Builders of standby-power cabinets for hospitals, pumping stations and data rooms need a remote-operated automatic transfer switch. It connects a three-phase load and its neutral to the mains, to a generator or to neither. A separate controller commands it by closing a contact. The two sources must never be joined, and every position must hold without power.

When the electronics fail, an electrician must be able to work it safely with a simple handle, however slowly he moves it, and padlock it off. It may carry or close onto a fault, which breakers upstream clear. Room for position contacts added on site is wanted.

The maker is a low-voltage switchgear works. It has no furnace for joining metal, and assembly is bench work with hand tools.

| Subject | Target or limit |
|---|---|
| Rating | 4 poles, 400 V, 630 A |
| Fault | 25 kA for 0.1 s |
| Impulse voltage | 12 kV |
| Width, height, depth | 520 x 380 x 210 mm at most, also when locked |
| Mass | 25 kg at most, for one fitter |
| Mounting | Four M6 bolts on a steel plate |
| Terminals | Twelve, M10, at the breakers' pitch of 45 mm; one conductor up to 6 mm thick or two up to 10 mm together; 578 N cable pull |
| Control power | From whichever source is live, 360 to 440 V |
| Transfer, source to source | 1 s at most |
| Handle | The fitters' flat bar, 8 x 12 mm; 250 N at most, 250 mm from its pivot |
| Padlock | 6 mm shackle, in off only |
| Cabinet air | -25 to 70 °C |
| Life | 8,000 cycles |
| Front | IP40 |
| Volume, cost | 3,000 a year; 1,100 euros each to make |

**Design reasoning**

**One rotor between two sources**

Two complete switches with an interlock are the obvious layout. Four poles at 45 mm pitch take 180 mm, so two blocks side by side take 360 mm. With a 187 mm drive that makes 547 mm, over the 520 allowed. One above the other, two blocks of about 240 mm each also fail, at 380 mm allowed.

I therefore use one set of blades per pole, between two fixed contacts at 45° to either side of off. The blades can't be in both places, so the sources can't be joined. From the left come the drive (187 mm), the poles (180 mm) and an end housing for position switches and control transformers.

**Contacts that grip harder in a fault**

A butt contact is pushed apart by fault current. Two parallel blades gripping a fixed one are drawn together, so I choose those. Each blade is 26 x 4 mm copper with a 4 mm slit. The pair leaves 2 x 22 x 4 = 176 mm², or 3.6 A/mm² at 630 A. Beside the shaft's hole it narrows to 2 x 15.8 x 4 = 126 mm², or 5 A/mm². Bars of 30 x 6 mm carry 3.5 A/mm² away from holes and joints.

Four 33 N springs press each blade. Their centre lies 34.5 mm from the shaft and the tips at 60 mm, so the tips get 132 x 34.5 / 60 = 76 N and the pivot pads 56 N. Silver-tin-oxide tips sit only where the blades make and break; the rest is silvered copper, which serves the cost aim. Ramps at the tips take the arc and leave the flats clean.

At off, a blade's edge is 13 mm from the centre plane and the contact's nearest corner 30.4 mm. The straight gap is 17 mm, against the 14 mm I set for 12 kV. In each pole, seven notched steel plates per source split and cool the arc, and slots above and below let the gas out, away from the operator. The air left between blade, plates and contact adds up to about 1.7 + 6 x 2 + 2.8 = 16.5 mm, still over 14 mm.

**Springs that outrun the hand**

If the handle drove the blades directly, a slow hand would draw a long arc. Instead, handle or magnet turns a charging cam against a sprung roller. On opening, the cam passes its crest after 29.5°, but its slots take the blades along only after 36°. The springs alone then part the tips. On closing, the crest comes with the blades about 15° from off, and the tips meet beyond 20°. Before and after each move the roller rests in a notch, so all three positions hold without power.

With a friction coefficient of 0.245, the tips and pads of four poles drag with 10.5 N m: (608 N x 0.060 m + 448 N x 0.014 m) x 0.245. The springs should give 14 to 16 N m while the tips open, an estimate to be tested.

**Two magnets, and a handle on the same pinion**

A geared motor would fit, but a self-locking gear must be uncoupled before a handle can move the switch. Magnet plungers simply run along. Two magnets pull racks on opposite sides of a pinion of 20 mm pitch radius. Charging takes 17.6 N m, so a plunger must pull 17.6 / 0.020 = 880 N. I reckon on 1,010 N at 323 V with a hot coil, also to be tested. Each source has its own transformer for the control board, and relays that connect the coils to it only for a pulse. The controller's contacts for I, off and II come in by a four-way plug.

The handle turns a sector of a 44-tooth wheel, which meshes with a 16-tooth one. It needs 17.6 x 44 / 16 = 48.4 N m, or 194 N at 250 mm, over 28° to each side.

**Stopping in the middle**

Off is the difficult position. Its notch holds with 4 N m over 30°, which absorbs about 2 J, while the springs store about 7.9 J. Blades thrown open could run on into the other source. A sliding catch therefore meets a tooth on the star wheel 12.5° before off and brakes it on one of two 16 J shock absorbers.

A small solenoid slides the catch in for a powered transfer. By hand, the handle pushes a gate aside on entering its socket, and a light spring slides the catch in. The closing pulse follows after 0.1 s, once a sensor shows the catch out.

**Auto, Manual, Lock**

One slider with 10 mm steps decides who is in charge. At Auto it covers the handle slot. At Manual it opens the slot and a switch blocks the coils. It reaches Lock only at off, because a finger behind it must pass a notch in a stopper on the position flag. Stopper and flag are one moulding: if a screw could set the stopper back, the switch could be locked with the load live. The hasp then draws out 15 mm and leaves 8 mm for the shackle.

**Terminals for one lug or two**

A bolt long enough for two conductors would bottom behind a thin single one. A 5 mm packing solves this. It stays on for one conductor up to 7 mm and comes off for two up to 12 mm. In both cases the M10 x 25 bolt engages at least 25 - 1.6 - 12 - 1 = 10.4 mm of thread. Keys on the bars take the cable pull into the pole cases.

**Plastic outside, steel plates inside**

The housings have about 0.34 m² of wall. In 1.5 mm steel that weighs 4 kg, in 2.5 mm PC-ABS 1 kg, and the difference would use up the 2.9 kg in hand. I use 2.5 mm PC-ABS, and let two 3 mm steel plates carry the load. Four M5 tie rods clamp the poles between them, and the plates' ends form the mounting ears. Slider, hasp and test knob are plastic.

IP40 has to keep out a 1 mm wire. The catches of the clear front cover are moulded through two windows of 10.6 x 3.7 mm, so film is glued over these. Beside its break-out tabs for wires, free slits would be 2 mm wide; webs from 0.5 mm thick close them until a knife parts them.

**Making 3,000 a year**

- Pole cases and blade carriers are compression-moulded in BMC, which withstands arcs. Two 3 mm walls part neighbouring phases. One pair of moulds serves all four poles.
- Housings and small levers are injection-moulded, with draft and even walls.
- Copper bars and blades, arc plates and clamps repeat often enough for press tools. One front bar serves source I and the load.
- Frame plates and steel cams are needed once or twice per switch, so they are laser-cut. Cam faces are milled and hardened.
- Shafts, posts and plungers are turned. Pads, studs and nuts are cold-headed.
- Without a furnace, copper joints are torch-brazed one by one, with the terminal ends in a cooled clamp so that they stay hard. Silvering follows.

**Bought parts**

Microswitches, cam switch, fuses, transformers, absorbers, sensor, needle bearings, bushes, plugs and fasteners are bought. Three rockers under the front cover stand ready for added position contacts.

**Building out from the left plate**

Each rotor is built round its load lug and laid in a case half with its bars and arc chutes; the other half closes it. The drive, with its boards and much of the wiring, is built on the left plate. Tie rods and shaft then take the four poles, and the right plate closes the stack. Position switches, the remaining wiring, covers and terminal bolts follow.

**Check against the brief**

Met:
- Size: 467 x 341 x 186 mm, and 201 mm deep with the hasp drawn, within 520 x 380 x 210 mm.
- Mass: 22.1 kg, of 25 kg allowed.
- Mounting: four M6 ears.
- Terminals: twelve M10 at 45 mm, one conductor up to 7 mm or two up to 12 mm, where 6 and 10 mm are asked.
- Handle: 194 N by calculation, against 250 N.
- Padlock: 8 mm opening for the 6 mm shackle, in off only. At I and II the stopper holds the slider more than 6 mm short of Lock, and the hasp draws out only there.

Missed:
- IP40 at Manual, where the 9 mm handle slot is open, at the terminals, whose mouths are open, and at the clear front cover, which has a 4 mm gap under its lower edge. The slot needs a sprung shutter that the handle pushes aside; room for it has to be worked out. Each terminal row needs a shroud that closes round the cables, leaves the gas slots free and keeps within 380 mm of height. On the clear cover, a soft lip must close the gap; its shape has to be worked out, because the cover's edge sweeps through the gap as it opens.

To be tested:
- Heating at 630 A and the temperature range.
- 25 kA, both carried for 0.1 s and closed onto, 12 kV, and IP40 on the whole front, at Auto and at Manual.
- Cable pull, which puts about 17 MPa on each key's shoulder.
- Operation from either source at 360 to 440 V, and 8,000 cycles.
- Transfer time. Two pulses capped at 0.25 s and the 0.1 s pause make 0.6 s, plus the catch's own movement.

Cost is not worked out: before release, materials, bought parts, tools and bench hours have to be added up against 1,100 euros. One repeated pole, shared bars, small silver tips and laser-cut plates serve it.

Weak spots still open: sums can't prove that the tips neither lift nor weld at 25 kA, so the fault test must. The magnets have about 15% in hand and the opening springs about a third, so both depend on greased contacts and joints. Drag has to be measured at -25 °C, pull at 70 °C with a hot coil, and both again after 8,000 cycles, and the springs or coils strengthened if they fall short. Lug pockets narrow from 37 to 32 mm beyond the bolt, so cable lugs need narrow palms. The cabinet builders must be asked whether theirs fit; if not, the pockets must be widened.

The model below doesn't yet have the changes listed under Missed, and I won't release the switch without all of them.

design.py (build123d, millimetres) builds the pieces and their assembly, and ends with product, the parts list, where each made piece names the folder of its shop programs. Its other words: bodies: what moves as one, the first standing still; joins: how the copies of a body hold; joints: a tree, each at 0 in the pose drawn; stops: copies that meet at the end of a range; couples: gears, screws, belts and cables; followers: pushed along until they touch; springs: their two ends; order: each copy with the way it comes from, and how far; show: about six seconds of the product at work; stands: false if it is held, hung or bolted down; mounted: what a wall, door or bench holds; pushed: stays until it is moved on; limbs: a latch, tab or flap that bends as part of its piece; yearly: how many are made in a year; spec: the ratings, loads, sizes and flows of such a product; turn: leaves its place by turning; drives: what moves each axis; harnesses: wires and cables with their ends, holds and runs, cut to length. Part 1 of 6:

FILE: design.py
"""Four-pole 630 A remote-operated transfer switch, drawn at O with the slider at Auto.

x runs from the left face, z up from the lower ears. D is the depth in front of the mounting plate: y = -D.
Front sketches are (x, z). Side sketches are (D, z), with angles counted from the front upward.
"""
import math

from build123d import *

DRAFT = 0.6  # degrees, on all mouldings
CORE_DRAFT, SHUT_OFF = 1, 3  # degrees, inside deep walls and at the edges of windows in them
WALL, RIB_T, RIB_H, LIP_T, LIP_H = 2.5, 1.3, 4.5, 1.2, 1.5  # housings
EDGE_R = 0.5
CORNER_R, ROOT_R = 1.5, 0.7  # inside the housings
PLATE_GAP = 0.3  # round a bracket plate where it leaves its base
GATE_PAD, GATE_DRILL = (14, 1.2), (6, 0.1)  # at a sprue: diameter, depth
PLATE_T, BEND_R = 3, 3
PLAY, RUN, GRIP, PIN_GRIP = 0.2, 0.04, 0.04, 0.03  # moulded play, running fit, press fit, that of a ground pin
PILOT, PILOT_DEEP, SCREW_CLEAR = 2.3, 9, 3.2  # for tapping screws 2.9
M5_CLEAR, TAP_DRILL, LEAD_IN = 5.5, {3: 2.5, 5: 4.2, 8: 6.8, 10: 8.5}, 0.5
CLINCH_NUTS = {3: (4.2, 6.3, 1.5), 5: (6.4, 8.7, 2)}  # by thread: hole, body, height
SCREW_SLEEVE, HEAD_POCKET = (8, 6), 11  # where an M5 screw clamps a moulding: the sleeve's outside and bore, the room for the head

# Mechanism housing
MECH_W, MECH_SEAM, MECH_FRONT = 187, 74, 167
BASE_Z, BODY_Z = (28, 328), (38, 308.5)
LEDGE_D, FIN_D = 82, 101.5
NOTCH_X, NOTCH_Z = (149.8, 175.5), 308
TOP_SCREWS = [(7.1, 322), (82.6, 322), (140.2, 322)]
TOP_RECESS_W, TOP_SEAT_D = (9.5, 6.5, 6.5), 77.5
LOW_SCREWS = [(x, 34) for x, _ in TOP_SCREWS]
COLUMN_X, COLUMN_H = [(1.5, 11.4), (78.3, 86.9), (135.9, 148.3)], 9
BASE_RIBS_X, BASE_RIBS_Z, BASE_GATE = (32, 62, 155), (55, 112, 165, 230, 285), (93.5, 180)
COVER_RIBS_X, COVER_RIBS_Z, COVER_GATE = (65, 132, 158), (228, 267), (55, 167)
BASE_WINDOW_Z, COVER_WINDOW_Z = (43, 276), (47, 271)  # both housings are open toward the poles
NOSE_X, NOSE_Z, NOSE_D, NOSE_R = (1.1, 185.9), (71, 187), 174, 12
FACE_SCREW, FACE_SEAT_D = (176.5, 203.5), 163.5
PANEL_X, PANEL_Z, PANEL_R, FILM_T = (3.6, 88.8), (149.6, 184), 9, 0.5
LIGHT, LIGHT_W, LIGHT_H, LIGHT_FLANGE_D = (72, 167), 6, 24.4, 170
POCKET_Z, POCKET_FLOOR_Z, POCKET_D = (75.5, 147), (79, 141), 163
MODULE_X, MODULE_Z, MODULE_D, MODULE_R, MODULE_RIM = (4.2, 88), (86, 130.5), 173.5, 8, 2.5
MODULE_SCREW_PITCH = 28
WINDOW, WINDOW_DIA, WINDOW_D = (121, 167.3), 9, 167.7
INDEX, INDEX_R, ENGRAVED = (130.5, 165.8), 3.2, 0.4  # the triangle that the slider is read by
KNOB, KNOB_DIA, KNOB_TURN = (36.2, 51.2), 17.4, 90
KNOB_COLLAR, KNOB_LUG_W, KNOB_PEG, KNOB_PEG_R = 19.2, 6, 5, 13

# Control bay and its door
BAY_W, BAY_Z, BAY_FLOOR_D, BAY_SCREW = 33.5, (187.7, 305.3), 112.5, (7.1, 198.5)
TOWER_X, TOWER_H = (1, 18), 17
DOOR_SEAT_W, DOOR_SEAT_D, CLEAR_T = 94.4, 161.5, 2
DOOR_HINGE, KNUCKLE_R, DOOR_LUG_Z = (91.3, 164.5), 2.5, (300.5, 304.5)  # x, D
DOOR_BEVEL = (2, 3)  # width and depth, at the edge on which the open door rests
DOOR_SWING = round(2 * math.degrees(math.atan2(DOOR_SEAT_W + DOOR_BEVEL[0] - DOOR_HINGE[0], KNUCKLE_R)))
DOOR_PIN, DOOR_PIN_L, DOOR_PIVOT_H, DOOR_BORE, DOOR_BORE_FLOOR = 2, 12, 4.5, 2.3, 3
DOOR_SPINE_T, DOOR_HAUNCH, GATE_FLAT = 3, (35, 1.2), 0.3
DOOR_RIB_X, DOOR_FLANGE_W, DOOR_GAP, DOOR_Z = 52.5, 5.5, 0.3, (188.5, 307.9)
KNUCKLES_Z = [(BAY_Z[0] + PLAY, 198), (243, 253), (289, DOOR_Z[1])]
DOOR_REAR_D = BAY_FLOOR_D + DOOR_GAP
KNOCKOUT_Z, KNOCKOUT_H, KNOCKOUT_D = [204 + 22 * k for k in range(5)], 10, 141
LATCH_X, LATCH_ROOT_D, LATCH_D, LATCH_SWING, DOOR_BARB = 3.25, 132, (114.5, 118.5), 7, 1.2
DOOR_NOTCH_X, DOOR_NOTCH_W = (20, 81), 9
DOOR_DIMPLES, DOOR_DIMPLE = [(81, 303.5), (88, 199.5)], (5.5, 0.2)  # diameter, depth
PLUG_X, PLUG_PITCH, PLUG_Z = 14.3, 5.08, {3: 281.6, 4: 250.1}
HEADER_W, HEADER_H, HEADER_PIN = 8.6, 12, 1.2

# Mode slider and padlock hasp
SLIDER_X, SLIDER_Z, SLIDER_D, SLIDER_STEP = (94.4, 166.4), (74, 159), 177, 10
SLOT_X, SLIDER_BACK_D, HASP_BACK_D = (141.8, 151), NOSE_D + 0.05, NOSE_D + 0.4
HASP_X, HASP_Z, HASP_D, HASP_PULL = (135.6, 156.5), (72.2, 175), 185.8, 15
FUNNEL_Z, SLOT_Z = (73.5, 160.5), (80.5, 153.5)  # at the front, where it runs out below; at the back
HASP_BRIDGE_D = 184
GUIDE_BOSSES, GUIDE_DIA = [(120, 100), (120, 134)], 6
LOCK_PINS, LOCK_NECK, LOCK_FOOT = [(138.6, 79.2), (138.6, 154.6)], 3.6, 5.2
KEEPER_X, KEEPER_D = (113, 140), (168.3, 171.3)
RUNNER_X, RUNNER_Z, RUNNER_W, RUNNER_T = (93, 153), (74.5, 159.3), 7.5, 2.3  # the keeper's two greased runners, between rails in the cover
LOCK_SLEEVE, LOCK_SLEEVE_D = 9, 157.3  # they guide the lock pins over 14
FINGER_X, FINGER_Z, FINGER_D, FINGER_WEB = (92.5, 100.5), (135, 137.5), 150.5, 8
DETENT, DETENT_BOSS = (128, 117), 7
MODE_SWITCH, MODE_SWITCH_D, MODE_PRESS, MODE_PAD_Z = (104, 117), 165, 8, (119, 129)  # its lever is pressed by so many degrees
LOCK_COLLAR, LOCK_HEAD, LOCK_KEY, LOCK_KEY_PILOT = 6.5, (8.5, 1.5), (3, 3), (3.1, 4)
LOCK_THREAD, LOCK_THREAD_L, LOCK_RELIEF, LOCK_HOLE_L = 3, 6, (2.3, 1.2), (6.8, 7.6)  # the hole: tapped, cored
HASP_SPRING = dict(wire=0.5, outer=8, active_coils=6, free_length=30, fitted_length=22)

# Pole block
PITCH, POLES_X = 45, (187.5, 367.5)
POLE_X = [POLES_X[0] + PITCH * (k + 0.5) for k in range(4)]
JOINT_X = [x + PITCH / 2 for x in POLE_X[:3]]
POLE_Z, STEP_Z = (38, 308), 280
CASE_D, STEP_D, FACE_T = (1, 155), 67, 3
POLE_FRONT = CASE_D[1] + FACE_T
MOUTH_W, MOUTH_DEEP, EDGE_GAP = 26, 27, 2
TONGUE_T = 1.3  # of the pole cover, under the end cover
GROOVE_W, GROOVE_BEAD, GROOVE_DEEP = 3, 5.4, 5
GROOVE_ENTRY_W, GROOVE_ENTRY_D = 4.4, 49  # the grooves between the source II terminals widen toward the front
SHROUD_X, SHROUD_DOWN, SHROUD_DIA = (192.2, 362.8), 17.5, 3
LABEL_X, LABEL_Z = (199.8, 357.8), (233.5, 245.3)
BAR_W, BAR_T, BAR_END, BAR_SPLIT, BOLT = 30, 6, 15, 5.5, 10  # one-hole bar end, for cable lugs M10
NUT_FLATS, NUT_H, NUT_COLLAR, NUT_FLANGE = 16, 8.4, (13, 5), (25, 3)
FRONT_BAR_D, REAR_BAR_D = 104, 18  # rear faces
SOURCE_1_Z, SOURCE_2_Z, LOAD_Z = STEP_Z - BAR_END, POLE_Z[1] - BAR_END, POLE_Z[0] + BAR_END
TERMINALS = [(FRONT_BAR_D, SOURCE_1_Z, 1), (REAR_BAR_D, SOURCE_2_Z, 1), (FRONT_BAR_D, LOAD_Z, -1)]  # D, z, way out
WASHER_DIA, WASHER_T, CAP_DIA, CAP_H, CAP_SKIRT = 20, 1.6, 18.4, 14.4, (22.4, 1.5)
CAP_CRUSH = 0.15
# The packing stays on its bolt for one conductor up to 7 thick and comes off for two, up to 12: the bolt always grips 10.4 or more
BOLT_L, BOLT_HEAD, BOLT_PACKING = 25, (16, 6.9), (15, 10.4, 5)
VENT_D, VENT_W, VENT_FIELD_D, VENT_FIELD_W = (85, 89), 18, (81, 97), 30
AUX_X, AUX_Z, AUX_R, AUX_MID, AUX_RIB_H = (193, 367.3), (72, 186), 10, 136, 2.5
AUX_WINDOW_W, AUX_WINDOW_Z, AUX_POCKET_W, AUX_NOTCH = 18, (98, 179.5), 13, 3
AUX_PAD_W, AUX_PAD_Z = 18.6, (120, 150)  # inside the cover, over each pair of pockets
AUX_POCKET_D, AUX_POCKET_Z, AUX_PIT_D, AUX_PIT = 135, (102, 176), 132, (5, 17)  # the pits lie above and below the shaft's height
AUX_HINGE, AUX_PIN, AUX_LUG_X, AUX_LUG_W, AUX_SWING = (164, 77.5), 2, (204.5, 355.8), 5, 94  # D, z
AUX_LATCH_X, AUX_LATCH_W, BARB_WINDOW = (JOINT_X[0], JOINT_X[2]), 8, (10.6, 3.7)
LATCH_FILM, LATCH_FILM_Z = (15.6, 8), 180.2  # glued over each of these windows
BARB, BARB_SLOPE, BARB_CREST, BARB_NOSE = 0.7, 40, 1.2, 3.2  # the catch face slopes, so that a finger on the tab opens the cover
FLUTE_PITCH, FLUTE_DEEP, FLUTE_END_Z = 1.7, 0.5, 84  # inside the auxiliary cover's rim
AUX_BACK_D, AUX_CATCH = POLE_FRONT + 0.05, (CASE_D[1] - 0.1, AUX_WINDOW_Z[1] - 0.1)
CHANNEL_Z, CHANNEL_DEEP = 82, 1.2  # wire ways
OUTLETS_Z, OUTLET_SIZE, OUTLET_T, OUTLET_WEB = (92.5, 133.5, 168), (11, 8), 1.1, 0.5  # break-out tabs in the auxiliary cover's right wall, for six wires each
HOOK_X, HOOK_W = [x - 8.3 for x in POLE_X], 9.5
RATING_X, RATING_Z = (235.3, 364.3), (75, 107)
POLE_SCREW_X, POLE_SCREW_Z, POLE_SCREW_DEEP = 11, 92, 9  # from a pole's middle

# Inside a pole; radii are from the shaft, x from the pole's middle
AXIS_D, AXIS_Z, THROW = 64, 135, 45
ROOM_X, ROOM_R, JOURNAL, SLEEVE, HEX = 19.5, 2, 26, 20, 10
CHAMBER_D, CHAMBER_Z, FLUE_D, CELLAR_Z = (5, 151), (86, 232), (50, 89), (42, 82)
CASE_WALL, FLUE_ROOF_Z, CASE_BAY_Z, HUMP_H = 4, 268, (98, 186), 44
NUT_POCKET, BOLT_POCKET, POCKET_X = (8.8, 16.4), (13, 11.4), 9.4  # behind a bar: depth, height
CASE_RIB, CASE_RIB_Z, CASE_RIBS_D = 3, 108, (28, 52, 87)
LAP_D, LAP_T, LAP_X = 3.1, 1.8, 8  # the tongue in the seam between the halves
SCREENS_Z, SCREEN_T, SCREEN_LAP = (70, 74.5, 245, 249.5), 1, 1.25
SCREEN_SLOTS, SCREEN_PITCH, SCREEN_SLOT = 6, 5.6, (28, 2.4)
EAR_DOWN, EAR_H, EAR_W = 24, 10, 36  # keys on the bars, from the bolt
TAP_X, RING_T, SUPPLY_WASHER = 9, 0.8, (5.6, 3.1, 1)  # a supply lead's screw between the keys, its ring terminal and its spring washer
BAR_FOOT_Z, BRAZE_LAP, CONTACT_W, CONTACT_T = 199, 20, 22, 8
TIP_R, TIP_H, TIP_T, TIP_FLAT = 60, 10, 1.25, 14
TIP_RAMP = (3.75, 0.75)  # length, drop: the tips make and break on these ramps, and their flats stay clean
BLADE_W, BLADE_T, BLADE_R, BLADE_CORNER, BLADE_HUB = 26, 4, 68, 7, 36
SLIT_W, SLIT_R, FINGER_TIP_W, FINGER_FLAT = 4, 20, 9.5, (0.75, 3.75)  # a finger's flat, from the slit
PAD_DIA, PAD_FLAT, PAD_R = 7, 3, 14
CLAMP_T, CLAMP_HUB = 2, 30
BLADE_X = CONTACT_T / 2 + 2 * TIP_T
CLAMP_X = BLADE_X + BLADE_T + CLAMP_T
FOLLOW = 0.9  # of each blade, at its tips
CARRIER_X, CARRIER_W, CARRIER_R = (CLAMP_X + 2 * PLAY, 19.3), 38.4, (24, 46)
CARRIER_SCREWS, CARRIER_SEAT_X = [(-16, 36), (16, 36)], 16.4
SPRING_SPOTS, SPACER_R = [(s * (BLADE_W + SLIT_W) / 4, r) for s in (-1, 1) for r in (29, 40)], 48
SPACER_DIA, SPACER_HALF, SPACER_PEG, SPACER_PEG_L = 7, BLADE_X - FOLLOW * SPACER_R / TIP_R, SLIT_W - PLAY, 6.5
# 33 N: 76 N on a blade's two tips and 56 N on its two pads. At 52.5 kA the blades and clamps pull each pair together with 250 N more, against 120 N of repulsion
CONTACT_SPRING = dict(wire=0.85, outer=6, active_coils=2.5, free_length=7.3, fitted_length=5.2)
ARC_OFFSETS = [15 + 3.5 * k for k in range(7)]  # each source has a chute of upright plates, from the open blades to its tip's edge
ARC_NOTCH_R, ARC_R, ARC_TENON, ARC_T = BLADE_R + 4, (58, 90), (72, 86), 1.5
ARC_PLACES = [(d, math.sqrt(ARC_NOTCH_R**2 - d**2) - ARC_NOTCH_R) for d in ARC_OFFSETS]  # stepped down along the blades' sweep
CHEEK_X, CHEEK_RIM, CHEEK_TOP, CHUTE_PEG, CHUTE_PEGS = (17.8, 19.3), 3.5, 95, 3, [(18, 90), (33, 87)]
PARTITION_R = (52, BLADE_R + 2)  # the wall between the two chutes begins there: beside the blades, over them
SWEEP_X = CLAMP_X + 1.2  # the blades' way through plates and partition
TIE_RODS, TIE_LENGTH, TIE_STANDOFF = [(41, 56), (138, 92), (139, 220), (41, 248)], 218, (7.1, 14)
SIGNAL_DUCT, FEED_DUCT, DUCT_DIA = (22, 53), (24, 70), 9  # D, z
TAP_DUCTS = [(d + 21, z - EAR_DOWN) for d, z, _ in TERMINALS[:2]]

# Rockers under the auxiliary pockets, and their drive from the pole shaft
ROCKER_D, ROCKER_HEX, ROCKER_HUB, ROCKER_W, ROCKER_ARM, ROCKER_JOURNAL = 128, 5, 8, 7, 15, 5
ROCKER_RECESS = ROCKER_W / 2 + 0.4
CRANK_R, CRANK_PIN, CRANK_X = 18, 6, (POLES_X[1] + 0.4, 378.4)
ROCKER_SWING = math.ceil(math.degrees(math.atan2(CRANK_R * math.sin(math.radians(THROW)), ROCKER_D - AXIS_D - CRANK_R * math.cos(math.radians(THROW)))))
ROCKER_SHAFT_X, ROCKER_FORK_X, ROCKER_CLIP_X = (JOINT_X[0] - 10, 379.5), (371.5, 375.5), 377

# End housing
END_X, END_SEAM = (367.6, 467), 72
RAISED_X, RAISED_D, SHOULDER_D = (382.5, 452.2), 165, 150.5
END_STEPS = [(END_X, SHOULDER_D), ((END_X[0], RAISED_X[1]), POLE_FRONT), (RAISED_X, RAISED_D)]
WELLS, WELL_DIA, WELL_D = [(392, 299), (440.2, 299), (440.2, 47)], 7.4, 85
END_RIBS_X, END_RIBS_Z, END_GATE = (406, 429), (80, 133, 186, 239), (417.5, 170)
CORNER_X, CORNER_Z, CORNER_D = 372, 290.5, (113, 154.5)
FIELD_X, FIELD_Z = (387.4, 405.3), [(102, 132.4), (139.2, 169.6)]
CAM_R, CAM_LIFT, CAM_T, CAM_X, CAM_FLATS = 20, 1.7, 8, 386.6, 8
LOBE_RAMP, LOBE_WAY = 12, THROW + 5  # degrees
# O, II, I: each switch's angle, its lobe's way to it, and half the lobe's top. O is reported to 21 degrees, 4 past the crest; I and II within 3 of home
POSITION_SWITCHES = [(0, 0, 15), (120, LOBE_WAY, 2), (240, -LOBE_WAY, 2)]
TRANSFORMERS, TRANSFORMER_HOLES, EI_CORE, EI_STACK = [(88, 219), (88, 268)], 74, 60, 21
TRANSFORMER_TABS = (20, 35, 49)  # across a winding, from primary to secondary, and their tips' height

# Frame
SIDE_PLATE_X, LEFT_PLATE_X, RIGHT_PLATE_X = 97.5, 172.5, 380  # left faces
CAGE_X = (SIDE_PLATE_X + PLATE_T, LEFT_PLATE_X)
PLATE_D, PLATE_Z, NECK_D = (10, 147), (44, 303), 71
HEIGHT, FLANGE_Z, MOUNT_W, FOOT_H = 341, 311.5, 24.6, 26
MOUNT_X, KEYHOLE_Z, KEYHOLE, FOOT_HOLE_Z = (162.4, 390.8), (323.8, 333), (12.5, 7), 13
MECH_TABS_Z, END_TABS_Z, REAR_TAB_W, REAR_TAB_L, REAR_TAB_D = (76, 262), (104, 262), 24, 22, 5.5
EARTH_STUD = (30, 17.5)  # D, z
BLOCK_W, BLOCK_D, BLOCK_SCREW_D, BLOCK_THREAD = 12, (135, 161), 141, 9

# Drive
MODULE, PINION_TEETH, BACKLASH, GEAR_T = 2, 20, 0.08, 8
HAND_TEETH, SECTOR_TEETH, SHIFT = 16, 44, 0.3  # the pinion's second wheel and the handle's sector
HAND_RATIO = HAND_TEETH / SECTOR_TEETH
PINION_R = MODULE * PINION_TEETH / 2
FREE_RUN, LOST_MOTION = 14, 18  # degrees to each side: of the drive lever on the charging cam, and of that on the star wheel
CAM_SWING = THROW + LOST_MOTION
LEVER_SWING = CAM_SWING + FREE_RUN
STROKE = PINION_R * math.radians(LEVER_SWING)
SHAFT_DIA, SHAFT_FLATS, SHAFT_END, SHAFT_X, SOCKET_DEEP = 16, 13, 10, (93, 187), 15
SOCKET_FLATS, SOCKET_PILOT, END_PLAY = HEX + 0.1, (10.3, 18), 0.6
POLE_SHAFT_X = (SHAFT_X[1] - SOCKET_DEEP + END_PLAY, 398)
BUSH_FLANGE, STAR_CLIP, CAM_CLIP, ROCKER_CLIP = 1, (12, 23, 1.3), (7, 14, 0.9), (4, 9, 0.7)  # E-clips DIN 6799: groove, outside, thickness
STAR_X, LEVER_T, HUB_DIA, HUB_FLATS, HUB_LEAD = 108, 5, 30, 22, (21, 2)
CHARGING_X = STAR_X + GEAR_T + END_PLAY / 2
LEVER_X, LEVER_SIZE = CHARGING_X + GEAR_T + END_PLAY / 2, (46, 38)
PINION_X, HAND_WHEEL_X, PINION_NECK = (131.5, 141.5), (161.5, LEFT_PLATE_X - 1.2), 27
VALLEY_R, CREST_R, STAR_R, HORN_R = 26, 37.5, 31, 59.5
# The corners of half of each rim: radius, angle from the notch of O, and the radius of the flank that leads there
CAM_RIM = [(VALLEY_R, 0), (CREST_R, 33.5, 22), (30, CAM_SWING, 17), (34.5, 74, 20)]
STAR_RIM = [(27.8, 0), (STAR_R, 30, 26)]  # 4 N m toward O, where the open blades drag with 1.6 at most
VALLEY_ROUND, CREST_ROUND = 6, 3
DRIVE_PIN_R, DRIVE_PIN_DIA, DRIVE_SLOT_W = 20, 6, 6.2
BUFFER_DIA, BUFFER_R, BUFFER_LIP, OVERTRAVEL = 20, 46.5, 0.8, 6  # the end buffers give by so many degrees
POST_DIA, POST_SPIGOT, POST_THREAD, POST_LEAD_IN = 10, (7.5, 2.5), 10, 0.3
GUIDE_OFFSET, GUIDE_UP, GUIDE_FLANGE, GUIDE_GROOVE, GUIDE_W = 48, 3, 23, GEAR_T + 0.4, 12
RACK_BACK, RACK_HALF, RACK_PIN, RACK_EYE, RACK_LAST_GAP = 38, 31.4, 6, 7, 6
MAGNET_X, MAGNET_OFFSET = sum(CAGE_X) / 2, 30
MAGNET_D = (AXIS_D - MAGNET_OFFSET, AXIS_D + MAGNET_OFFSET)  # pulls to source I; to source II
YOKE_Z, YOKE_H, YOKE_W, YOKE_T, YOKE_TOP_T = 196, 106, 58, 6, 10
YOKE_SCREW_D, YOKE_SCREW_Z = 14, (34, 101)  # from the magnet's axis and foot
PLUNGER_DIA, PLUNGER_L, PLUNGER_Z, CLEVIS_UP, CORE_L = 30, 70, 182, 9, 10.5
CLEVIS_W, CLEVIS_DEEP, AIR_GROOVE = GEAR_T + 0.2, CLEVIS_UP + RACK_EYE + 0.5, (3, 1.5)
TUBE_DIA, TUBE_SEAT, TUBE_TOP, COIL_DIA, COIL_Z = 33, 32, YOKE_H - YOKE_TOP_T - 0.5, (36, 57), (16, 89)
WRAP_T, WRAP_LAP = 0.5, 6.5  # the wrap passes each end of the winding, for creepage to the yoke
BOBBIN_FLAT = 0.8  # on both flanges: it keeps the gate's stub off the wrap
LEAD_HOLE, LEAD_HOLE_DIA = (-11, 22.5), 8  # in the yoke plate, over a notch in the bobbin
# 2.9 ohms; r.m.s. of a pulse that rises to 74 A, where 880 N charge the springs. At 323 V and 70 C it can reach 85 A and 1,010 N; the driver limits it to 90 A
COIL_TURNS, COIL_WIRE, PULSE_AMPS, PULSE_SECONDS = 720, 0.9, 40, 0.15
HANDLE_ANGLE, HANDLE_BAR = -18, (8, 12)  # the handle is a flat bar on edge: 190 N at 250 bend it with 210 MPa
SOCKET_X, SOCKET_H, SOCKET_R, SOCKET_HEEL, SOCKET_MOUTH = (-12, 6), 20, 34, 9, 17  # x from the bar
HANDLE_X = sum(SLOT_X) / 2 + SLIDER_STEP
HANDLE_SWING = LEVER_SWING * HAND_RATIO
FLAG, FLAG_R, FLAG_HUB, FLAG_PIN_R, FLAG_PIN_DIA = (128, WINDOW[1]), 39, 15.5, 22.5, 4
DRUM_X, FORK_X, FORK_W, FORK_SHANK = (WINDOW[0] - 7, WINDOW[0] + 7), (STAR_X - 4.5, STAR_X - 1.5), 10, 7
HUB_X, TUBE_L = (CAGE_X[0] + PLAY, CAGE_X[0] + PLAY + 30), 41.3  # flag and roller lever
ROLLER_DIA, ROLLER_PIN, ROLLER_W, WEB_DOWN, ENERGY_D, ROLLER_SWING = 17, 8, 23, 15.5, (50, 78), 11.7
NEEDLE_BEARING = (12, ROLLER_PIN, 10)  # HK 0810: outside, bore, width
STUD_SHANK, STUD_HEAD, STUD_NOSE = 8, (19, 2), (16, 5)  # diameter, height
SPACER_TUBE, TIE_TUBE = (14, 11), (10, 6)  # outside, bore
ENERGY_SPRING = dict(wire=3.4, outer=26, active_coils=4.25, free_length=48, fitted_length=38)  # 280 N; the pair stores 7.9 J, and opens the tips with 14 to 16 N m

# Stopper, moulded on the flag: it keeps the slider from Lock at I and II. Radii are from the flag's pivot
STOPPER_ANGLE, STOPPER_R, STOPPER_SIDES, STOPPER_SHELF_R = -51, 41.5, (-21, 17), 36.5  # its sides in degrees from its middle
STOPPER_NOTCH, STOPPER_RIB = (35.5, 9), (33, 6.5)  # the notch's floor and width; the reach and height of the rib behind it

# Off catch, on the handle's post. Slid in, its nose meets the star wheel's tooth 12.5 degrees before O, and its heels brake the blades on two shock absorbers.
# The handle lets it in by the gate; in a powered transfer the off-stop magnet pushes it in
TOOTH, CATCH_NOSE, DOG_CROWN = (10, 36.5, 42, 3.4), (8, 22.5, 28, 3), 12  # width, radius of the knee and of the tip, width of the tip
CATCH_X, NOSE_PLATE_X, HEEL_T, CATCH_HUB, CATCH_SLEEVE = (CAGE_X[0], 123), (101, STAR_X - 1), 5, 18, (12, 10.2)
CATCH_BORE, CATCH_BLEND = CATCH_SLEEVE[0] + PLAY / 2, 6.5
CATCH_STROKE, CATCH_SWING = 6.5, 27  # there it lands on the front guide post, with the star wheel 4 degrees past O
HEEL, HEEL_R, HEEL_END, LUG_R = (19, 4), 8, 22.7, 24  # a heel's centre, from the post
GATE_STROKE, GATE_RING_T, GATE_WALL, GATE_WEB_X, GATE_RAMP = 7.5, 3.5, 2, (132.5, 135.5), (10, HANDLE_BAR[1] + 2 * PLAY, 3.5)  # the ramp's depth, height and thickness
GATE_SPRING = dict(wire=0.9, outer=14.5, active_coils=5, free_length=39.5, fitted_length=17.9)  # 11.5 to 15.5 N, which slide the catch out
ABSORBER_X, ABSORBER_DIA, ABSORBER_L, ABSORBER_OUT, ABSORBER_STROKE = 125.5, 12, 52, 17, 10  # M12 x 1
ABSORBER_ROD, ABSORBER_BUTTON, ABSORBER_THREAD = 3.2, (9, 6.5), (-47, 0)
BRIDGE_W, BRIDGE_Z, BRIDGE_PITCH, BRIDGE_THREAD = 55, (58, 70), 24, 14
SENSOR_R, SENSOR_DIA, SENSOR_L = 19, 8, 30  # M8 x 1; it sees the nose when that is out and centred

# Off-stop magnet; z runs along the rod from the core's collar
STOP_X, STOP_R, STOP_ANGLE, STOP_ROD = SIDE_PLATE_X - 8, 17, -65, 8  # from the handle's post
STOP_CASE, STOP_CASE_Z, STOP_CAP_T, STOP_ROOM_Z = (35, 31), (-52, -1), 2, (-40, -6)  # the leads lie between coil and case while that is pressed on
STOP_NOSE, STOP_NOSE_L, STOP_BORE_Z, STOP_VENT = 12, CAGE_X[0] - STOP_X, -11.5, 4.5  # M12 x 1
STOP_POLE, STOP_POLE_Z, STOP_CONE, STOP_CONE_L, STOP_SHIM_T = 14, -22, (12, 8), 7, 0.2
STOP_HEAD_Z, STOP_STEM, STOP_STEM_Z, STOP_POCKET = (-10, NOSE_PLATE_X[0] - STOP_X), 4, -37, 7.5
STOP_SPRING = dict(wire=0.5, outer=7, active_coils=14, free_length=40, fitted_length=14)  # 4.3 to 3.2 N: rod and catch follow the gate
STOP_COIL_DIA, STOP_COIL_Z, STOP_LEAD_HOLE, STOP_LEAD_Z = (17, 27), (-37.8, -8.2), 5, -31.5
STOP_TURNS, STOP_WIRE, STOP_AMPS, STOP_SECONDS = 1000, 0.315, 1.3, 0.25  # 15 ohms on the loaded 24 V: 16 N in the first millimetre and 27 N in the last, against 7 to 12

# Electrics
SHIELD_X, SHIELD_D, SHIELD_T = (8, 90), 93.5, 2
BOARD_X, BOARD_Z, BOARD_T, BOARD_HOLE = (5, 90), (132, 302), 1.6, 3.2
CONTROL_D, CONTROL_HOLES = 99.5, [(x, z) for z in (138, 232, 296) for x in (26, 76)]  # its underside; it faces the front
DRIVER_D, DRIVER_HOLES = 81.5, [(x, z) for z in (136, 212, 286) for x in (13, 85)]  # it faces the rear
CONTROL_PLUGS = {"J1": (34.5, 139), "J2": (64.5, 139), "J3": (84, 148), "J4": (84, 180), "J7": (84, 161.5)}  # pin 1 of each
DRIVER_PLUGS = {"J1": (27, 140), "J2": (14, 168), "J3": (27, 273), "J4": (27, 291), "J5": (84, 180)}
INLET_PEGS = [(-5.17, 6.03), (16.57, 6.03)]  # of the Mega-Fit header, from its pin 1
SIGNAL_NETS = ("SEC_I_A", "SEC_I_B", "SEC_II_A", "SEC_II_B", "CATCH_OUT", "AT_O", "+12V", "AT_II", "+12V", "AT_I")
LINK_NETS, MODE_NETS = ("+12V_AUTO", "GND", "PULL_II", "PULL_I", "FEED_II", "FEED_I", "COIL_AMPS"), ("+12V", "+12V_AUTO", "MANUAL")
SENSOR_NETS = ("+12V", "CATCH_OUT", "GND")
V3_SIZE, V3_HOLES, V3_PLUNGER, V3_PRESS = (27.8, 15.9, 10.3), [(-11.1, 5.15), (11.1, -5.15)], (6.3, 10.75), 2.2
V3_TABS, SUB_TAGS = {"COM": -9, "NC": 4.5, "NO": -1.5}, {"COM": -8, "NO": 0.8, "NC": 8}
SUB_SIZE, SUB_HOLES, SUB_PLUNGER, SUB_BELOW = (19.8, 10.2, 6.4), [(-4.75, 0), (4.75, 0)], (-2.5, 8.85), 2.9
SUB_HINGE, SUB_LEVER, SUB_LIFT, SUB_SWING = (-8.6, 7.6), (16, 0.3, 3.6), 12.5, 10.5
TEST_REACH, TEST_ANGLE, TEST_CRANK_R, TEST_PIN, TEST_SPINDLE = 30, 22, 9, 4, 7  # from the knob to the test switch; its crank turns that by 30 degrees
TEST_TIP, TEST_CRANK_D, TEST_ARM_D, TEST_FORK_D = (7, 5), (89.5, 162.3), (151, 154), (145.5, 150.5)  # the tip: diameter, flats
TEST_SIZE, TEST_SHAFT, TEST_SCREW_PITCH, TEST_DECKS, TEST_ROWS = (40, 47), (8, 5), 26, (9, 20, 31, 42), (-1.5, 13.5)
BARRIER_T, BARRIER_X, BARRIER_Z = 2, (20, 84), (42.5, 88)  # 14 round its edge from each tab to the plate
TEST_D = SHIELD_D + BARRIER_T
SMALL_BUSHING, LARGE_BUSHING, BUSHING_HEAD, BUSHING_L = (12.7, 9.5), (19.1, 15.9), 1.6, 8.7  # snap bushings: hole, bore
SIGNAL_GRIP, FEED_GRIP, GRIP_HEAD, GRIP_TAIL = (12, 10.8, 6.5), (12.7, 11.4, 7.2), 6.5, 10  # strain relief bushings: hole, its flats, cord
COIL_WAYS = [(44, 313), (62, 313)]  # D, z
FUSE, FUSE_CAP = (10.3, 38), 10  # fuse 10x38, IEC 60269-2
FUSE_BLOCK, FUSE_BLOCK_D, FUSE_BLOCK_SIZE, FUSE_PITCH = (134, 262), 137, (60, 22), 16  # x, z; its length and height
FUSE_FLOOR, FUSE_UP, FUSE_WIRE_UP = 4.5, 14, 14  # above the block's base
FUSE_EARS = (10, 84)  # its earthed screws stand on ears outside the end barriers, 20 or more from all that is live
FUSE_POLES, FUSE_HOLES = [(k - 1.5) * FUSE_PITCH for k in range(4)], [(0, s * (FUSE_EARS[1] / 2 - 4.5)) for s in (-1, 1)]
TAP_NOTCH = (117, 230)  # D, z: from here the left bracket plate is cut away, so that the unfused taps cross no steel
MAINS_WAY, SIGNAL_WAY = (24, 112), (52, 112)  # x, z
# Bridges for cable ties: their place in the plate, and the angle at which the wires run
SIDE_TIES, FUSED_TIES = [(27, 120, 90), (22, 184, 90)], [(131, 205, 90), (131, 141, 90)]
LOW_TIES = [(64, 76, 50)]
SIGNAL_TIES, FEED_TIES = [(78, 62, 0), (120, 82, 70), (134, 176, 90), (84, 192, 0), (134, 248, 90)], [(22, 125, 90), (36, 214, 60)]  # right plate

FRONT, SIDE = Plane.XZ, Plane((0, 0, 0), x_dir=(0, -1, 0), z_dir=(-1, 0, 0))
LEFT, RIGHT, FORE, BACK, UP, DOWN = (-1, 0, 0), (1, 0, 0), (0, -1, 0), (0, 1, 0), (0, 0, 1), (0, 0, -1)
ADD, CUT = Mode.ADD, Mode.SUBTRACT


# ---------------------------------------------------------------- sketches and features

def polar(r, angle, about=(0, 0)):
    return about[0] + r * math.cos(math.radians(angle)), about[1] + r * math.sin(math.radians(angle))


def span(middle, width):
    return middle - width / 2, middle + width / 2


def inset(ends, by):
    return ends[0] + by, ends[1] - by


def rect(u, v, r=0):
    """A rectangle between the ends u and v, with corners of radius r."""
    with BuildSketch() as sketch:
        with Locations((sum(u) / 2, sum(v) / 2)):
            Rectangle(abs(u[1] - u[0]), abs(v[1] - v[0]))
        if r:
            fillet(sketch.vertices(), r)
    return sketch.sketch


def discs(dia, *centres):
    with BuildSketch() as sketch:
        with Locations(*(centres or [(0, 0)])):
            Circle(dia / 2)
    return sketch.sketch


def outline(*corners):
    """A polygon; a third number rounds its corner."""
    area = sum(a[0] * b[1] - a[1] * b[0] for a, b in zip(corners, corners[1:] + corners[:1]))
    with BuildSketch() as sketch:
        Polygon(*[c[:2] for c in (corners if area > 0 else corners[::-1])], align=None)
        for u, v, r in (c for c in corners if len(c) == 3):
            fillet(sketch.vertices().sort_by_distance((u, v, 0))[0], r)
    return sketch.sketch


def slot(a, b, width):
    with BuildSketch() as sketch:
        SlotCenterPoint(((a[0] + b[0]) / 2, (a[1] + b[1]) / 2), b, width)
    return sketch.sketch


def arc_slot(r, middle, swing, width):
    with BuildSketch() as sketch:
        SlotArc(Edge.make_three_point_arc(*(polar(r, middle + k * swing) for k in (-1, 0, 1))), width)
    return sketch.sketch


def fan(r, start, end):
    with BuildSketch() as sketch:
        with BuildLine():
            Polyline(polar(r, end), (0, 0), polar(r, start))
            ThreePointArc(polar(r, start), polar(r, (start + end) / 2), polar(r, end))
        make_face()
    return sketch.sketch


def hexagon(flats):
    with BuildSketch() as sketch:
        RegularPolygon(flats / 2, 6, major_radius=False)
    return sketch.sketch


def six_lobes(dia):
    """A screw's hexalobular socket."""
    return outline(*[(*polar(dia * (0.56, 0.31)[k % 2], 30 * k), dia * (0.09, 0.16)[k % 2]) for k in range(12)])


def two_flats(dia, flats):
    return discs(dia) & rect(span(0, flats), span(0, 2 * dia))


def bent(corner, du, dv, t=PLATE_T, r=BEND_R):
    """The section of a square bend: its outer corner, and how far its legs reach from there."""
    (u, v), tu, tv = corner, math.copysign(t, du), math.copysign(t, dv)
    return outline((u, v, r + t), (u + du, v), (u + du, v + tv), (u + tu, v + tv, r), (u + tu, v + dv), (u, v + dv))


def tooth(teeth, shift=0):
    """One involute tooth of 20 degrees, pointing along the sketch's first axis."""
    pitch_r, pressure = MODULE * teeth / 2, math.radians(20)
    base_r, root_r, tip_r = pitch_r * math.cos(pressure), pitch_r + (shift - 1.25) * MODULE, pitch_r + (shift + 1) * MODULE
    thick = (math.pi / 2 + 2 * shift * math.tan(pressure)) * MODULE - BACKLASH

    def half(r):
        roll = math.acos(base_r / r)
        return math.degrees(thick / (2 * pitch_r) + math.tan(pressure) - pressure - math.tan(roll) + roll)

    start = max(base_r, root_r)
    radii = [start + (tip_r - start) * k / 4 for k in range(5)]
    low, high = ([polar(r, side * half(r)) for r in radii] for side in (-1, 1))
    with BuildSketch() as sketch:
        with BuildLine():
            Polyline(high[0], polar(root_r - 1, half(start)), polar(root_r - 1, -half(start)), low[0])
            Spline(*low)
            ThreePointArc(low[-1], (tip_r, 0), high[-1])
            Spline(*high[::-1])
        make_face()
    return sketch.sketch


def gear(teeth, shift=0):
    one = tooth(teeth, shift)
    return discs(MODULE * (teeth + 2 * shift - 2.5)) + [Rot(0, 0, 360 * k / teeth) * one for k in range(teeth)]


def prism(plane, sketch, start, end, mode, draft):
    """Extrudes a sketch, or a list of them, between two offsets of the plane. With draft it narrows toward the end."""
    first, way, solids = plane.offset(start), plane.z_dir * (end - start), []
    for face in (f for one in (sketch if isinstance(sketch, list) else [sketch]) for f in one.faces()):
        solid = Solid.extrude(first * face, way)
        sides = [f for f in solid.faces() if abs(f.normal_at().dot(plane.z_dir)) < 0.5]
        solids.append(solid.draft(sides, Plane(first.origin, z_dir=way), draft) if draft else solid)
    add(solids, mode=mode)


def along_d(sketch, start, end, mode=ADD, draft=0):
    prism(FRONT, sketch, start, end, mode, draft)


def along_x(sketch, start, end, mode=ADD, draft=0):
    prism(SIDE, sketch, -start, -end, mode, draft)


def along_z(sketch, start, end, mode=ADD, draft=0):
    prism(Plane.XY, sketch, start, end, mode, draft)


def round_off(part, seam):
    """Rounds every edge of a housing but those at its seam."""
    fillet(part.edges().filter_by(lambda edge: abs(edge.center().Y + seam) > 0.1), EDGE_R)


def round_root(part, r):
    """Rounds the last feature where it meets the back of a front wall."""
    fillet(part.edges(Select.LAST).sort_by(Axis.X).sort_by(Axis.Z).group_by(Axis.Y)[0], r)


def hollow(sketch, start, end, ribs=()):
    """Cores a housing out along D, round the ribs on its floor, and rounds the corners."""
    with BuildPart() as room:
        along_d(sketch, start, end, draft=CORE_DRAFT)
        fillet(room.edges().filter_by(lambda edge: abs((edge % 0).Y) > 0.9), CORNER_R)
        if ribs:
            along_d(ribs, end, end + math.copysign(RIB_H, start - end), CUT, DRAFT)
        fillet(room.edges().group_by(Axis.Y)[-1 if end < start else 0], ROOT_R)
    add(room.part, mode=CUT)


def ribs_up(places, z):
    return [rect(span(x, RIB_T), z) for x in places]


def ribs_across(places, x):
    return [rect(x, span(z, RIB_T)) for z in places]


def turned(*corners, mode=ADD):
    """Revolves the corners (r, z) about z."""
    revolve((Plane.XZ * outline(*corners)).faces(), Axis.Z, mode=mode)


def closed(profile, r=0):
    """A profile (r, z) with its ends led to the axis, or to a bore."""
    return [(r, profile[0][1]), *profile, (r, profile[-1][1])]


def drilling(dia, deep):
    """What a drill takes away, from z = 0 down to its point."""
    with BuildPart() as room:
        turned((0, 0), (dia / 2, 0), (dia / 2, -deep), (0, -deep - 0.3 * dia))
    return room.part


def tapped_holes(thread, deep, *places):
    """Blind holes, drilled three millimetres past their thread."""
    with Locations(*places):
        Cylinder(thread / 2, deep, align=(Align.CENTER, Align.CENTER, Align.MAX), mode=CUT)
        add(drilling(TAP_DRILL[thread], deep + 3), mode=CUT)


def clip_groove(clip, x, way):
    groove, outside, thick = clip
    along_x(discs(outside) - discs(groove), x, x + way * (thick + 0.05), CUT)


def tie_bridges(ties):
    return [Pos(u, v) * Rot(0, 0, angle) * rect(span(0, 6), span(side * 4, 3), 1) for u, v, angle in ties for side in (-1, 1)]


def point(x, d, z):
    return x, -d, z


def aim(at, way):
    """The place at a point whose z points that way."""
    return Plane(at, x_dir=BACK if way[0] else RIGHT, z_dir=way).location


def on_front(spot, d, way=FORE):
    return aim(point(spot[0], d, spot[1]), way)


def on_side(spot, x, way=RIGHT):
    return aim(point(x, *spot), way)


def roller_rest():
    """How far from the shaft the roller's centre lies when it touches both flanks of a notch."""
    valley, crest = (Vector(polar(*corner[:2])) for corner in CAM_RIM[:2])
    chord, flank = crest - valley, CAM_RIM[1][2]
    centre = (valley + crest) / 2 + Vector(-chord.Y, chord.X).normalized() * math.sqrt(flank**2 - chord.length**2 / 4)
    return centre.X + math.sqrt((flank + ROLLER_DIA / 2) ** 2 - centre.Y**2)


# Places that follow from the sizes, (D, z)
AXIS = (AXIS_D, AXIS_Z)
HANDLE = polar(MODULE * (HAND_TEETH + SECTOR_TEETH) / 2, HANDLE_ANGLE, AXIS)
GUIDES = [(d, AXIS_Z + GUIDE_UP) for d in span(AXIS_D, 2 * GUIDE_OFFSET)]
ROLLER = (AXIS_D, AXIS_Z - roller_rest())
PIVOT = (AXIS_D - GUIDE_OFFSET, ROLLER[1])
POSTS = [*GUIDES, PIVOT, HANDLE, FLAG]
POST_R, POST_ANGLE = math.dist(GUIDES[1], HANDLE), math.degrees(math.atan2(GUIDES[1][1] - HANDLE[1], GUIDES[1][0] - HANDLE[0]))  # the front guide post, from the handle's
STOP, SENSOR = polar(STOP_R, STOP_ANGLE, HANDLE), polar(-SENSOR_R, HANDLE_ANGLE, HANDLE)
ABSORBER_D, ABSORBER_Z = span(HANDLE[0], 2 * HEEL[0]), HANDLE[1] + HEEL[1] - HEEL_R - ABSORBER_OUT
BRIDGE_SCREWS = [(d, sum(BRIDGE_Z) / 2) for d in span(HANDLE[0], BRIDGE_PITCH)]
FLAG_ANGLE = math.degrees(math.atan2(FLAG[1] - AXIS_Z, FLAG[0] - AXIS_D))
FLAG_PIN = polar(FLAG_PIN_R, FLAG_ANGLE, AXIS)
WEB_Z = ROLLER[1] - WEB_DOWN
SEAT_Z = WEB_Z - ENERGY_SPRING["fitted_length"]
YOKE_LOW, YOKE_HIGH = ([(d + s * YOKE_SCREW_D, YOKE_Z + z) for d in MAGNET_D for s in (-1, 1)] for z in YOKE_SCREW_Z)
SHIELD_SCREWS = [*BRIDGE_SCREWS, YOKE_LOW[3], YOKE_HIGH[3]]
GUIDE_R = math.hypot(GUIDE_OFFSET, GUIDE_UP)
BUFFER_ANGLE = THROW + math.degrees(math.atan2(GUIDE_UP, GUIDE_OFFSET) + math.acos((GUIDE_R**2 + BUFFER_R**2 - (BUFFER_DIA + POST_DIA) ** 2 / 4) / (2 * GUIDE_R * BUFFER_R)))
BUFFERS = [polar(BUFFER_R, angle) for angle in (BUFFER_ANGLE, 180 - BUFFER_ANGLE)]  # from the shaft
# The same, (x, z)
MECH_TAB_SCREWS = [(CAGE_X[0] - REAR_TAB_L + 8, z) for z in MECH_TABS_Z]
END_TAB_SCREWS = [(RIGHT_PLATE_X + REAR_TAB_L - 8, z) for z in END_TABS_Z]
TEST_SWITCH, TEST_CRANK_ANGLE = polar(TEST_REACH, TEST_ANGLE, KNOB), TEST_ANGLE - KNOB_TURN / 2
TEST_FORK_ANGLE = (Vector(TEST_SWITCH) - polar(TEST_CRANK_R, TEST_CRANK_ANGLE, KNOB)).get_angle(Vector(RIGHT))
TEST_SCREWS = [(TEST_SWITCH[0], z) for z in span(TEST_SWITCH[1], TEST_SCREW_PITCH)]

FUSE_SCREWS = [(FUSE_BLOCK[0] + x, FUSE_BLOCK[1] + z) for x, z in FUSE_HOLES]
MODE_SCREWS = [(MODE_SWITCH[0], MODE_SWITCH[1] + u) for u, _ in SUB_HOLES]
MODULE_SCREWS = [(x, sum(MODULE_Z) / 2) for x in span(sum(MODULE_X) / 2, MODULE_SCREW_PITCH)]
POLE_SCREWS = [(x + POLE_SCREW_X, POLE_SCREW_Z) for x in POLE_X[1:3]]


def position_switch_place(angle):
    """A switch on the right plate, its plunger toward the shaft."""
    out = Vector(point(0, *polar(1, angle)))
    plane = Plane(Vector(point(RIGHT_PLATE_X + PLATE_T, *AXIS)) + out * CAM_R, x_dir=(-out).cross(Vector(RIGHT)), z_dir=RIGHT)
    return plane.location * Pos(-V3_PLUNGER[0], -V3_PLUNGER[1])


POSITION_PLACES = [position_switch_place(angle) for angle, *_ in POSITION_SWITCHES]
MODE_PLACE = on_front(MODE_SWITCH, MODE_SWITCH_D, BACK) * Rot(0, 0, -90)
MODE_HINGE = MODE_PLACE * Pos(*SUB_HINGE, SUB_SIZE[2] / 2)
TAPS = [point(x + TAP_X, d + BAR_T, z - EAR_DOWN) for x in POLE_X[1:3] for d, z, _ in TERMINALS[:2]]


# ---------------------------------------------------------------- mechanism housing

def tab_seats(screws):
    """Pads in a base's floor for the frame's rear tabs, with the screws' heads sunk from behind."""
    along_d(discs(HEAD_POCKET + 2 * WALL, *screws), WALL, REAR_TAB_D, draft=DRAFT)
    along_d(discs(HEAD_POCKET, *screws), 0, REAR_TAB_D - WALL, CUT, DRAFT)
    along_d(discs(SCREW_SLEEVE[0] + PLAY / 2, *screws), 0, REAR_TAB_D, CUT)


def gate_pad(spot, outside, inside, drilled):
    """Thickens the wall behind a sprue, whose stub is drilled off below the face."""
    along_d(discs(GATE_PAD[0], spot), inside, inside + math.copysign(GATE_PAD[1], inside - outside), draft=60)
    if drilled:
        add(on_front(spot, outside, FORE if outside > inside else BACK) * drilling(*GATE_DRILL), mode=CUT)


def pole_window(x, z, seam, sill):
    """The opening in a housing's wall toward the poles."""
    with BuildPart() as room:
        along_d(rect(span(x, 20), z), seam, sill, draft=SHUT_OFF)
    return room.part


def plate_slot(x, bend=0):
    """The section (x, y) of the slot by which a bracket plate leaves its base."""
    return rect((x - PLATE_GAP, x + PLATE_T + bend + PLATE_GAP), (PLATE_GAP - PLATE_D[0], -MECH_SEAM - LIP_H))


def seam_lip(rim, x, z, play=0):
    """The lip on a base's rim, as far as it lies within x and z; with play, its rebate in the cover."""
    return (rim(WALL - LIP_T - play) - rim(WALL + 3 * play)) & rect(inset(x, -3 * play), inset(z, -3 * play))


def base_rim(by=0):
    (x0, x1), (z0, z1), (n0, n1) = inset((0, MECH_W), by), inset(BASE_Z, by), inset(NOTCH_X, -by)
    return outline((x0, z0), (x1, z0), (x1, z1), (n1, z1), (n1, NOTCH_Z - by), (n0, NOTCH_Z - by), (n0, z1), (x0, z1))


def screw_columns(by=0):
    """A column on the base's wall at each screw; those near a corner run into it."""
    return [rect(inset(x, by), span(z, COLUMN_H - 2 * by), by / 2) for screws in (TOP_SCREWS, LOW_SCREWS) for x, (_, z) in zip(COLUMN_X, screws)]


def mechanism_lip(play=0):
    return seam_lip(base_rim, (0, NOTCH_X[0] - 2 * WALL), (BODY_Z[0] + 2 * WALL, BASE_Z[1]), play)


def flange_window():
    """The opening in the notch's corner, under the left bracket plate's flange."""
    with BuildPart() as room:
        along_d(rect(span(NOTCH_X[1], 16), (FLANGE_Z - 12, FLANGE_Z)), MECH_SEAM, PLATE_D[0] - PLATE_GAP, draft=SHUT_OFF)
    return room.part


def make_mechanism_base(drilled=True):
    sill, width = WALL + RIB_H, (0, MECH_W)
    ribs = [*ribs_up(BASE_RIBS_X[:2], BASE_Z), *ribs_up(BASE_RIBS_X[2:], (BASE_Z[0], BASE_RIBS_Z[2])),  # they stop short of the magnets
            *ribs_across(BASE_RIBS_Z[:3], width), *ribs_across(BASE_RIBS_Z[3:], (0, BASE_RIBS_X[1]))]
    with BuildPart() as base:
        along_d(base_rim(), MECH_SEAM, 0, draft=DRAFT)
        round_off(base, MECH_SEAM)
        hollow(base_rim(WALL), MECH_SEAM, WALL, ribs)
        along_d(mechanism_lip(), MECH_SEAM, MECH_SEAM + LIP_H, draft=CORE_DRAFT)
        gate_pad(BASE_GATE, 0, WALL, drilled)
        along_d(screw_columns(), 1, MECH_SEAM, draft=DRAFT)
        along_d(screw_columns(1.5), 0, MECH_SEAM - WALL, CUT, DRAFT)
        along_d(discs(6.4, *TOP_SCREWS, *LOW_SCREWS), MECH_SEAM, MECH_SEAM - PILOT_DEEP, draft=DRAFT)
        along_d(discs(PILOT, *TOP_SCREWS, *LOW_SCREWS), MECH_SEAM, MECH_SEAM - PILOT_DEEP, CUT, DRAFT)
        # hollow tower under the control bay
        along_d(rect(TOWER_X, span(BAY_SCREW[1], TOWER_H)), 1, MECH_SEAM, draft=CORE_DRAFT)
        along_d(discs(7.4, BAY_SCREW), MECH_SEAM, BAY_FLOOR_D - WALL, draft=DRAFT)
        along_d(rect(inset(TOWER_X, 2), span(BAY_SCREW[1], TOWER_H - 4), 2), 0, MECH_SEAM - WALL, CUT, CORE_DRAFT)
        along_d(discs(4, BAY_SCREW), MECH_SEAM - WALL, BAY_FLOOR_D - WALL - PILOT_DEEP, CUT, DRAFT)
        along_d(discs(PILOT, BAY_SCREW), BAY_FLOOR_D - WALL, BAY_FLOOR_D - WALL - PILOT_DEEP, CUT, DRAFT)
        tab_seats(MECH_TAB_SCREWS)
        add(pole_window(MECH_W, BASE_WINDOW_Z, MECH_SEAM, sill), mode=CUT)
        add(flange_window(), mode=CUT)
        along_z(plate_slot(LEFT_PLATE_X), BASE_Z[0], BASE_Z[0] + 2 * WALL, CUT, CORE_DRAFT)
    return base.part


def light_shape(grow=0):
    return slot(*[(LIGHT[0], z) for z in span(LIGHT[1], LIGHT_H - LIGHT_W)], LIGHT_W + grow)


def window_hood(grow=0):
    """From the window back to the flag's drum."""
    return slot(*[(x, WINDOW[1]) for x in span(WINDOW[0], 2.5)], WINDOW_DIA + 2 + 2 * grow)


def module_rim(by=0):
    return rect(inset(MODULE_X, by), inset(MODULE_Z, by), MODULE_R - by)


def screw_recesses(grow=0):
    return [slot((x, z - 0.5), (x, z + 10), w + grow) for (x, z), w in zip(TOP_SCREWS, TOP_RECESS_W)]


def door_seat():
    """The recess that the bay door lies in, round the hinge lug."""
    bevel_w, bevel_deep = DOOR_BEVEL
    with BuildPart() as room:
        along_d(rect((-2, DOOR_SEAT_W + 4), (BAY_Z[0], BODY_Z[1] + 1)) - rect((DOOR_HINGE[0] - 3.5, MECH_W), DOOR_LUG_Z), MECH_FRONT, DOOR_SEAT_D, draft=DRAFT)
        along_z(outline((-3, -MECH_FRONT), (DOOR_SEAT_W + bevel_w, -MECH_FRONT), (DOOR_SEAT_W, bevel_deep - MECH_FRONT), (DOOR_SEAT_W - PLAY, -DOOR_SEAT_D, ROOT_R),
                        (-3, -DOOR_SEAT_D)), *BASE_Z, Mode.INTERSECT)
    return room.part
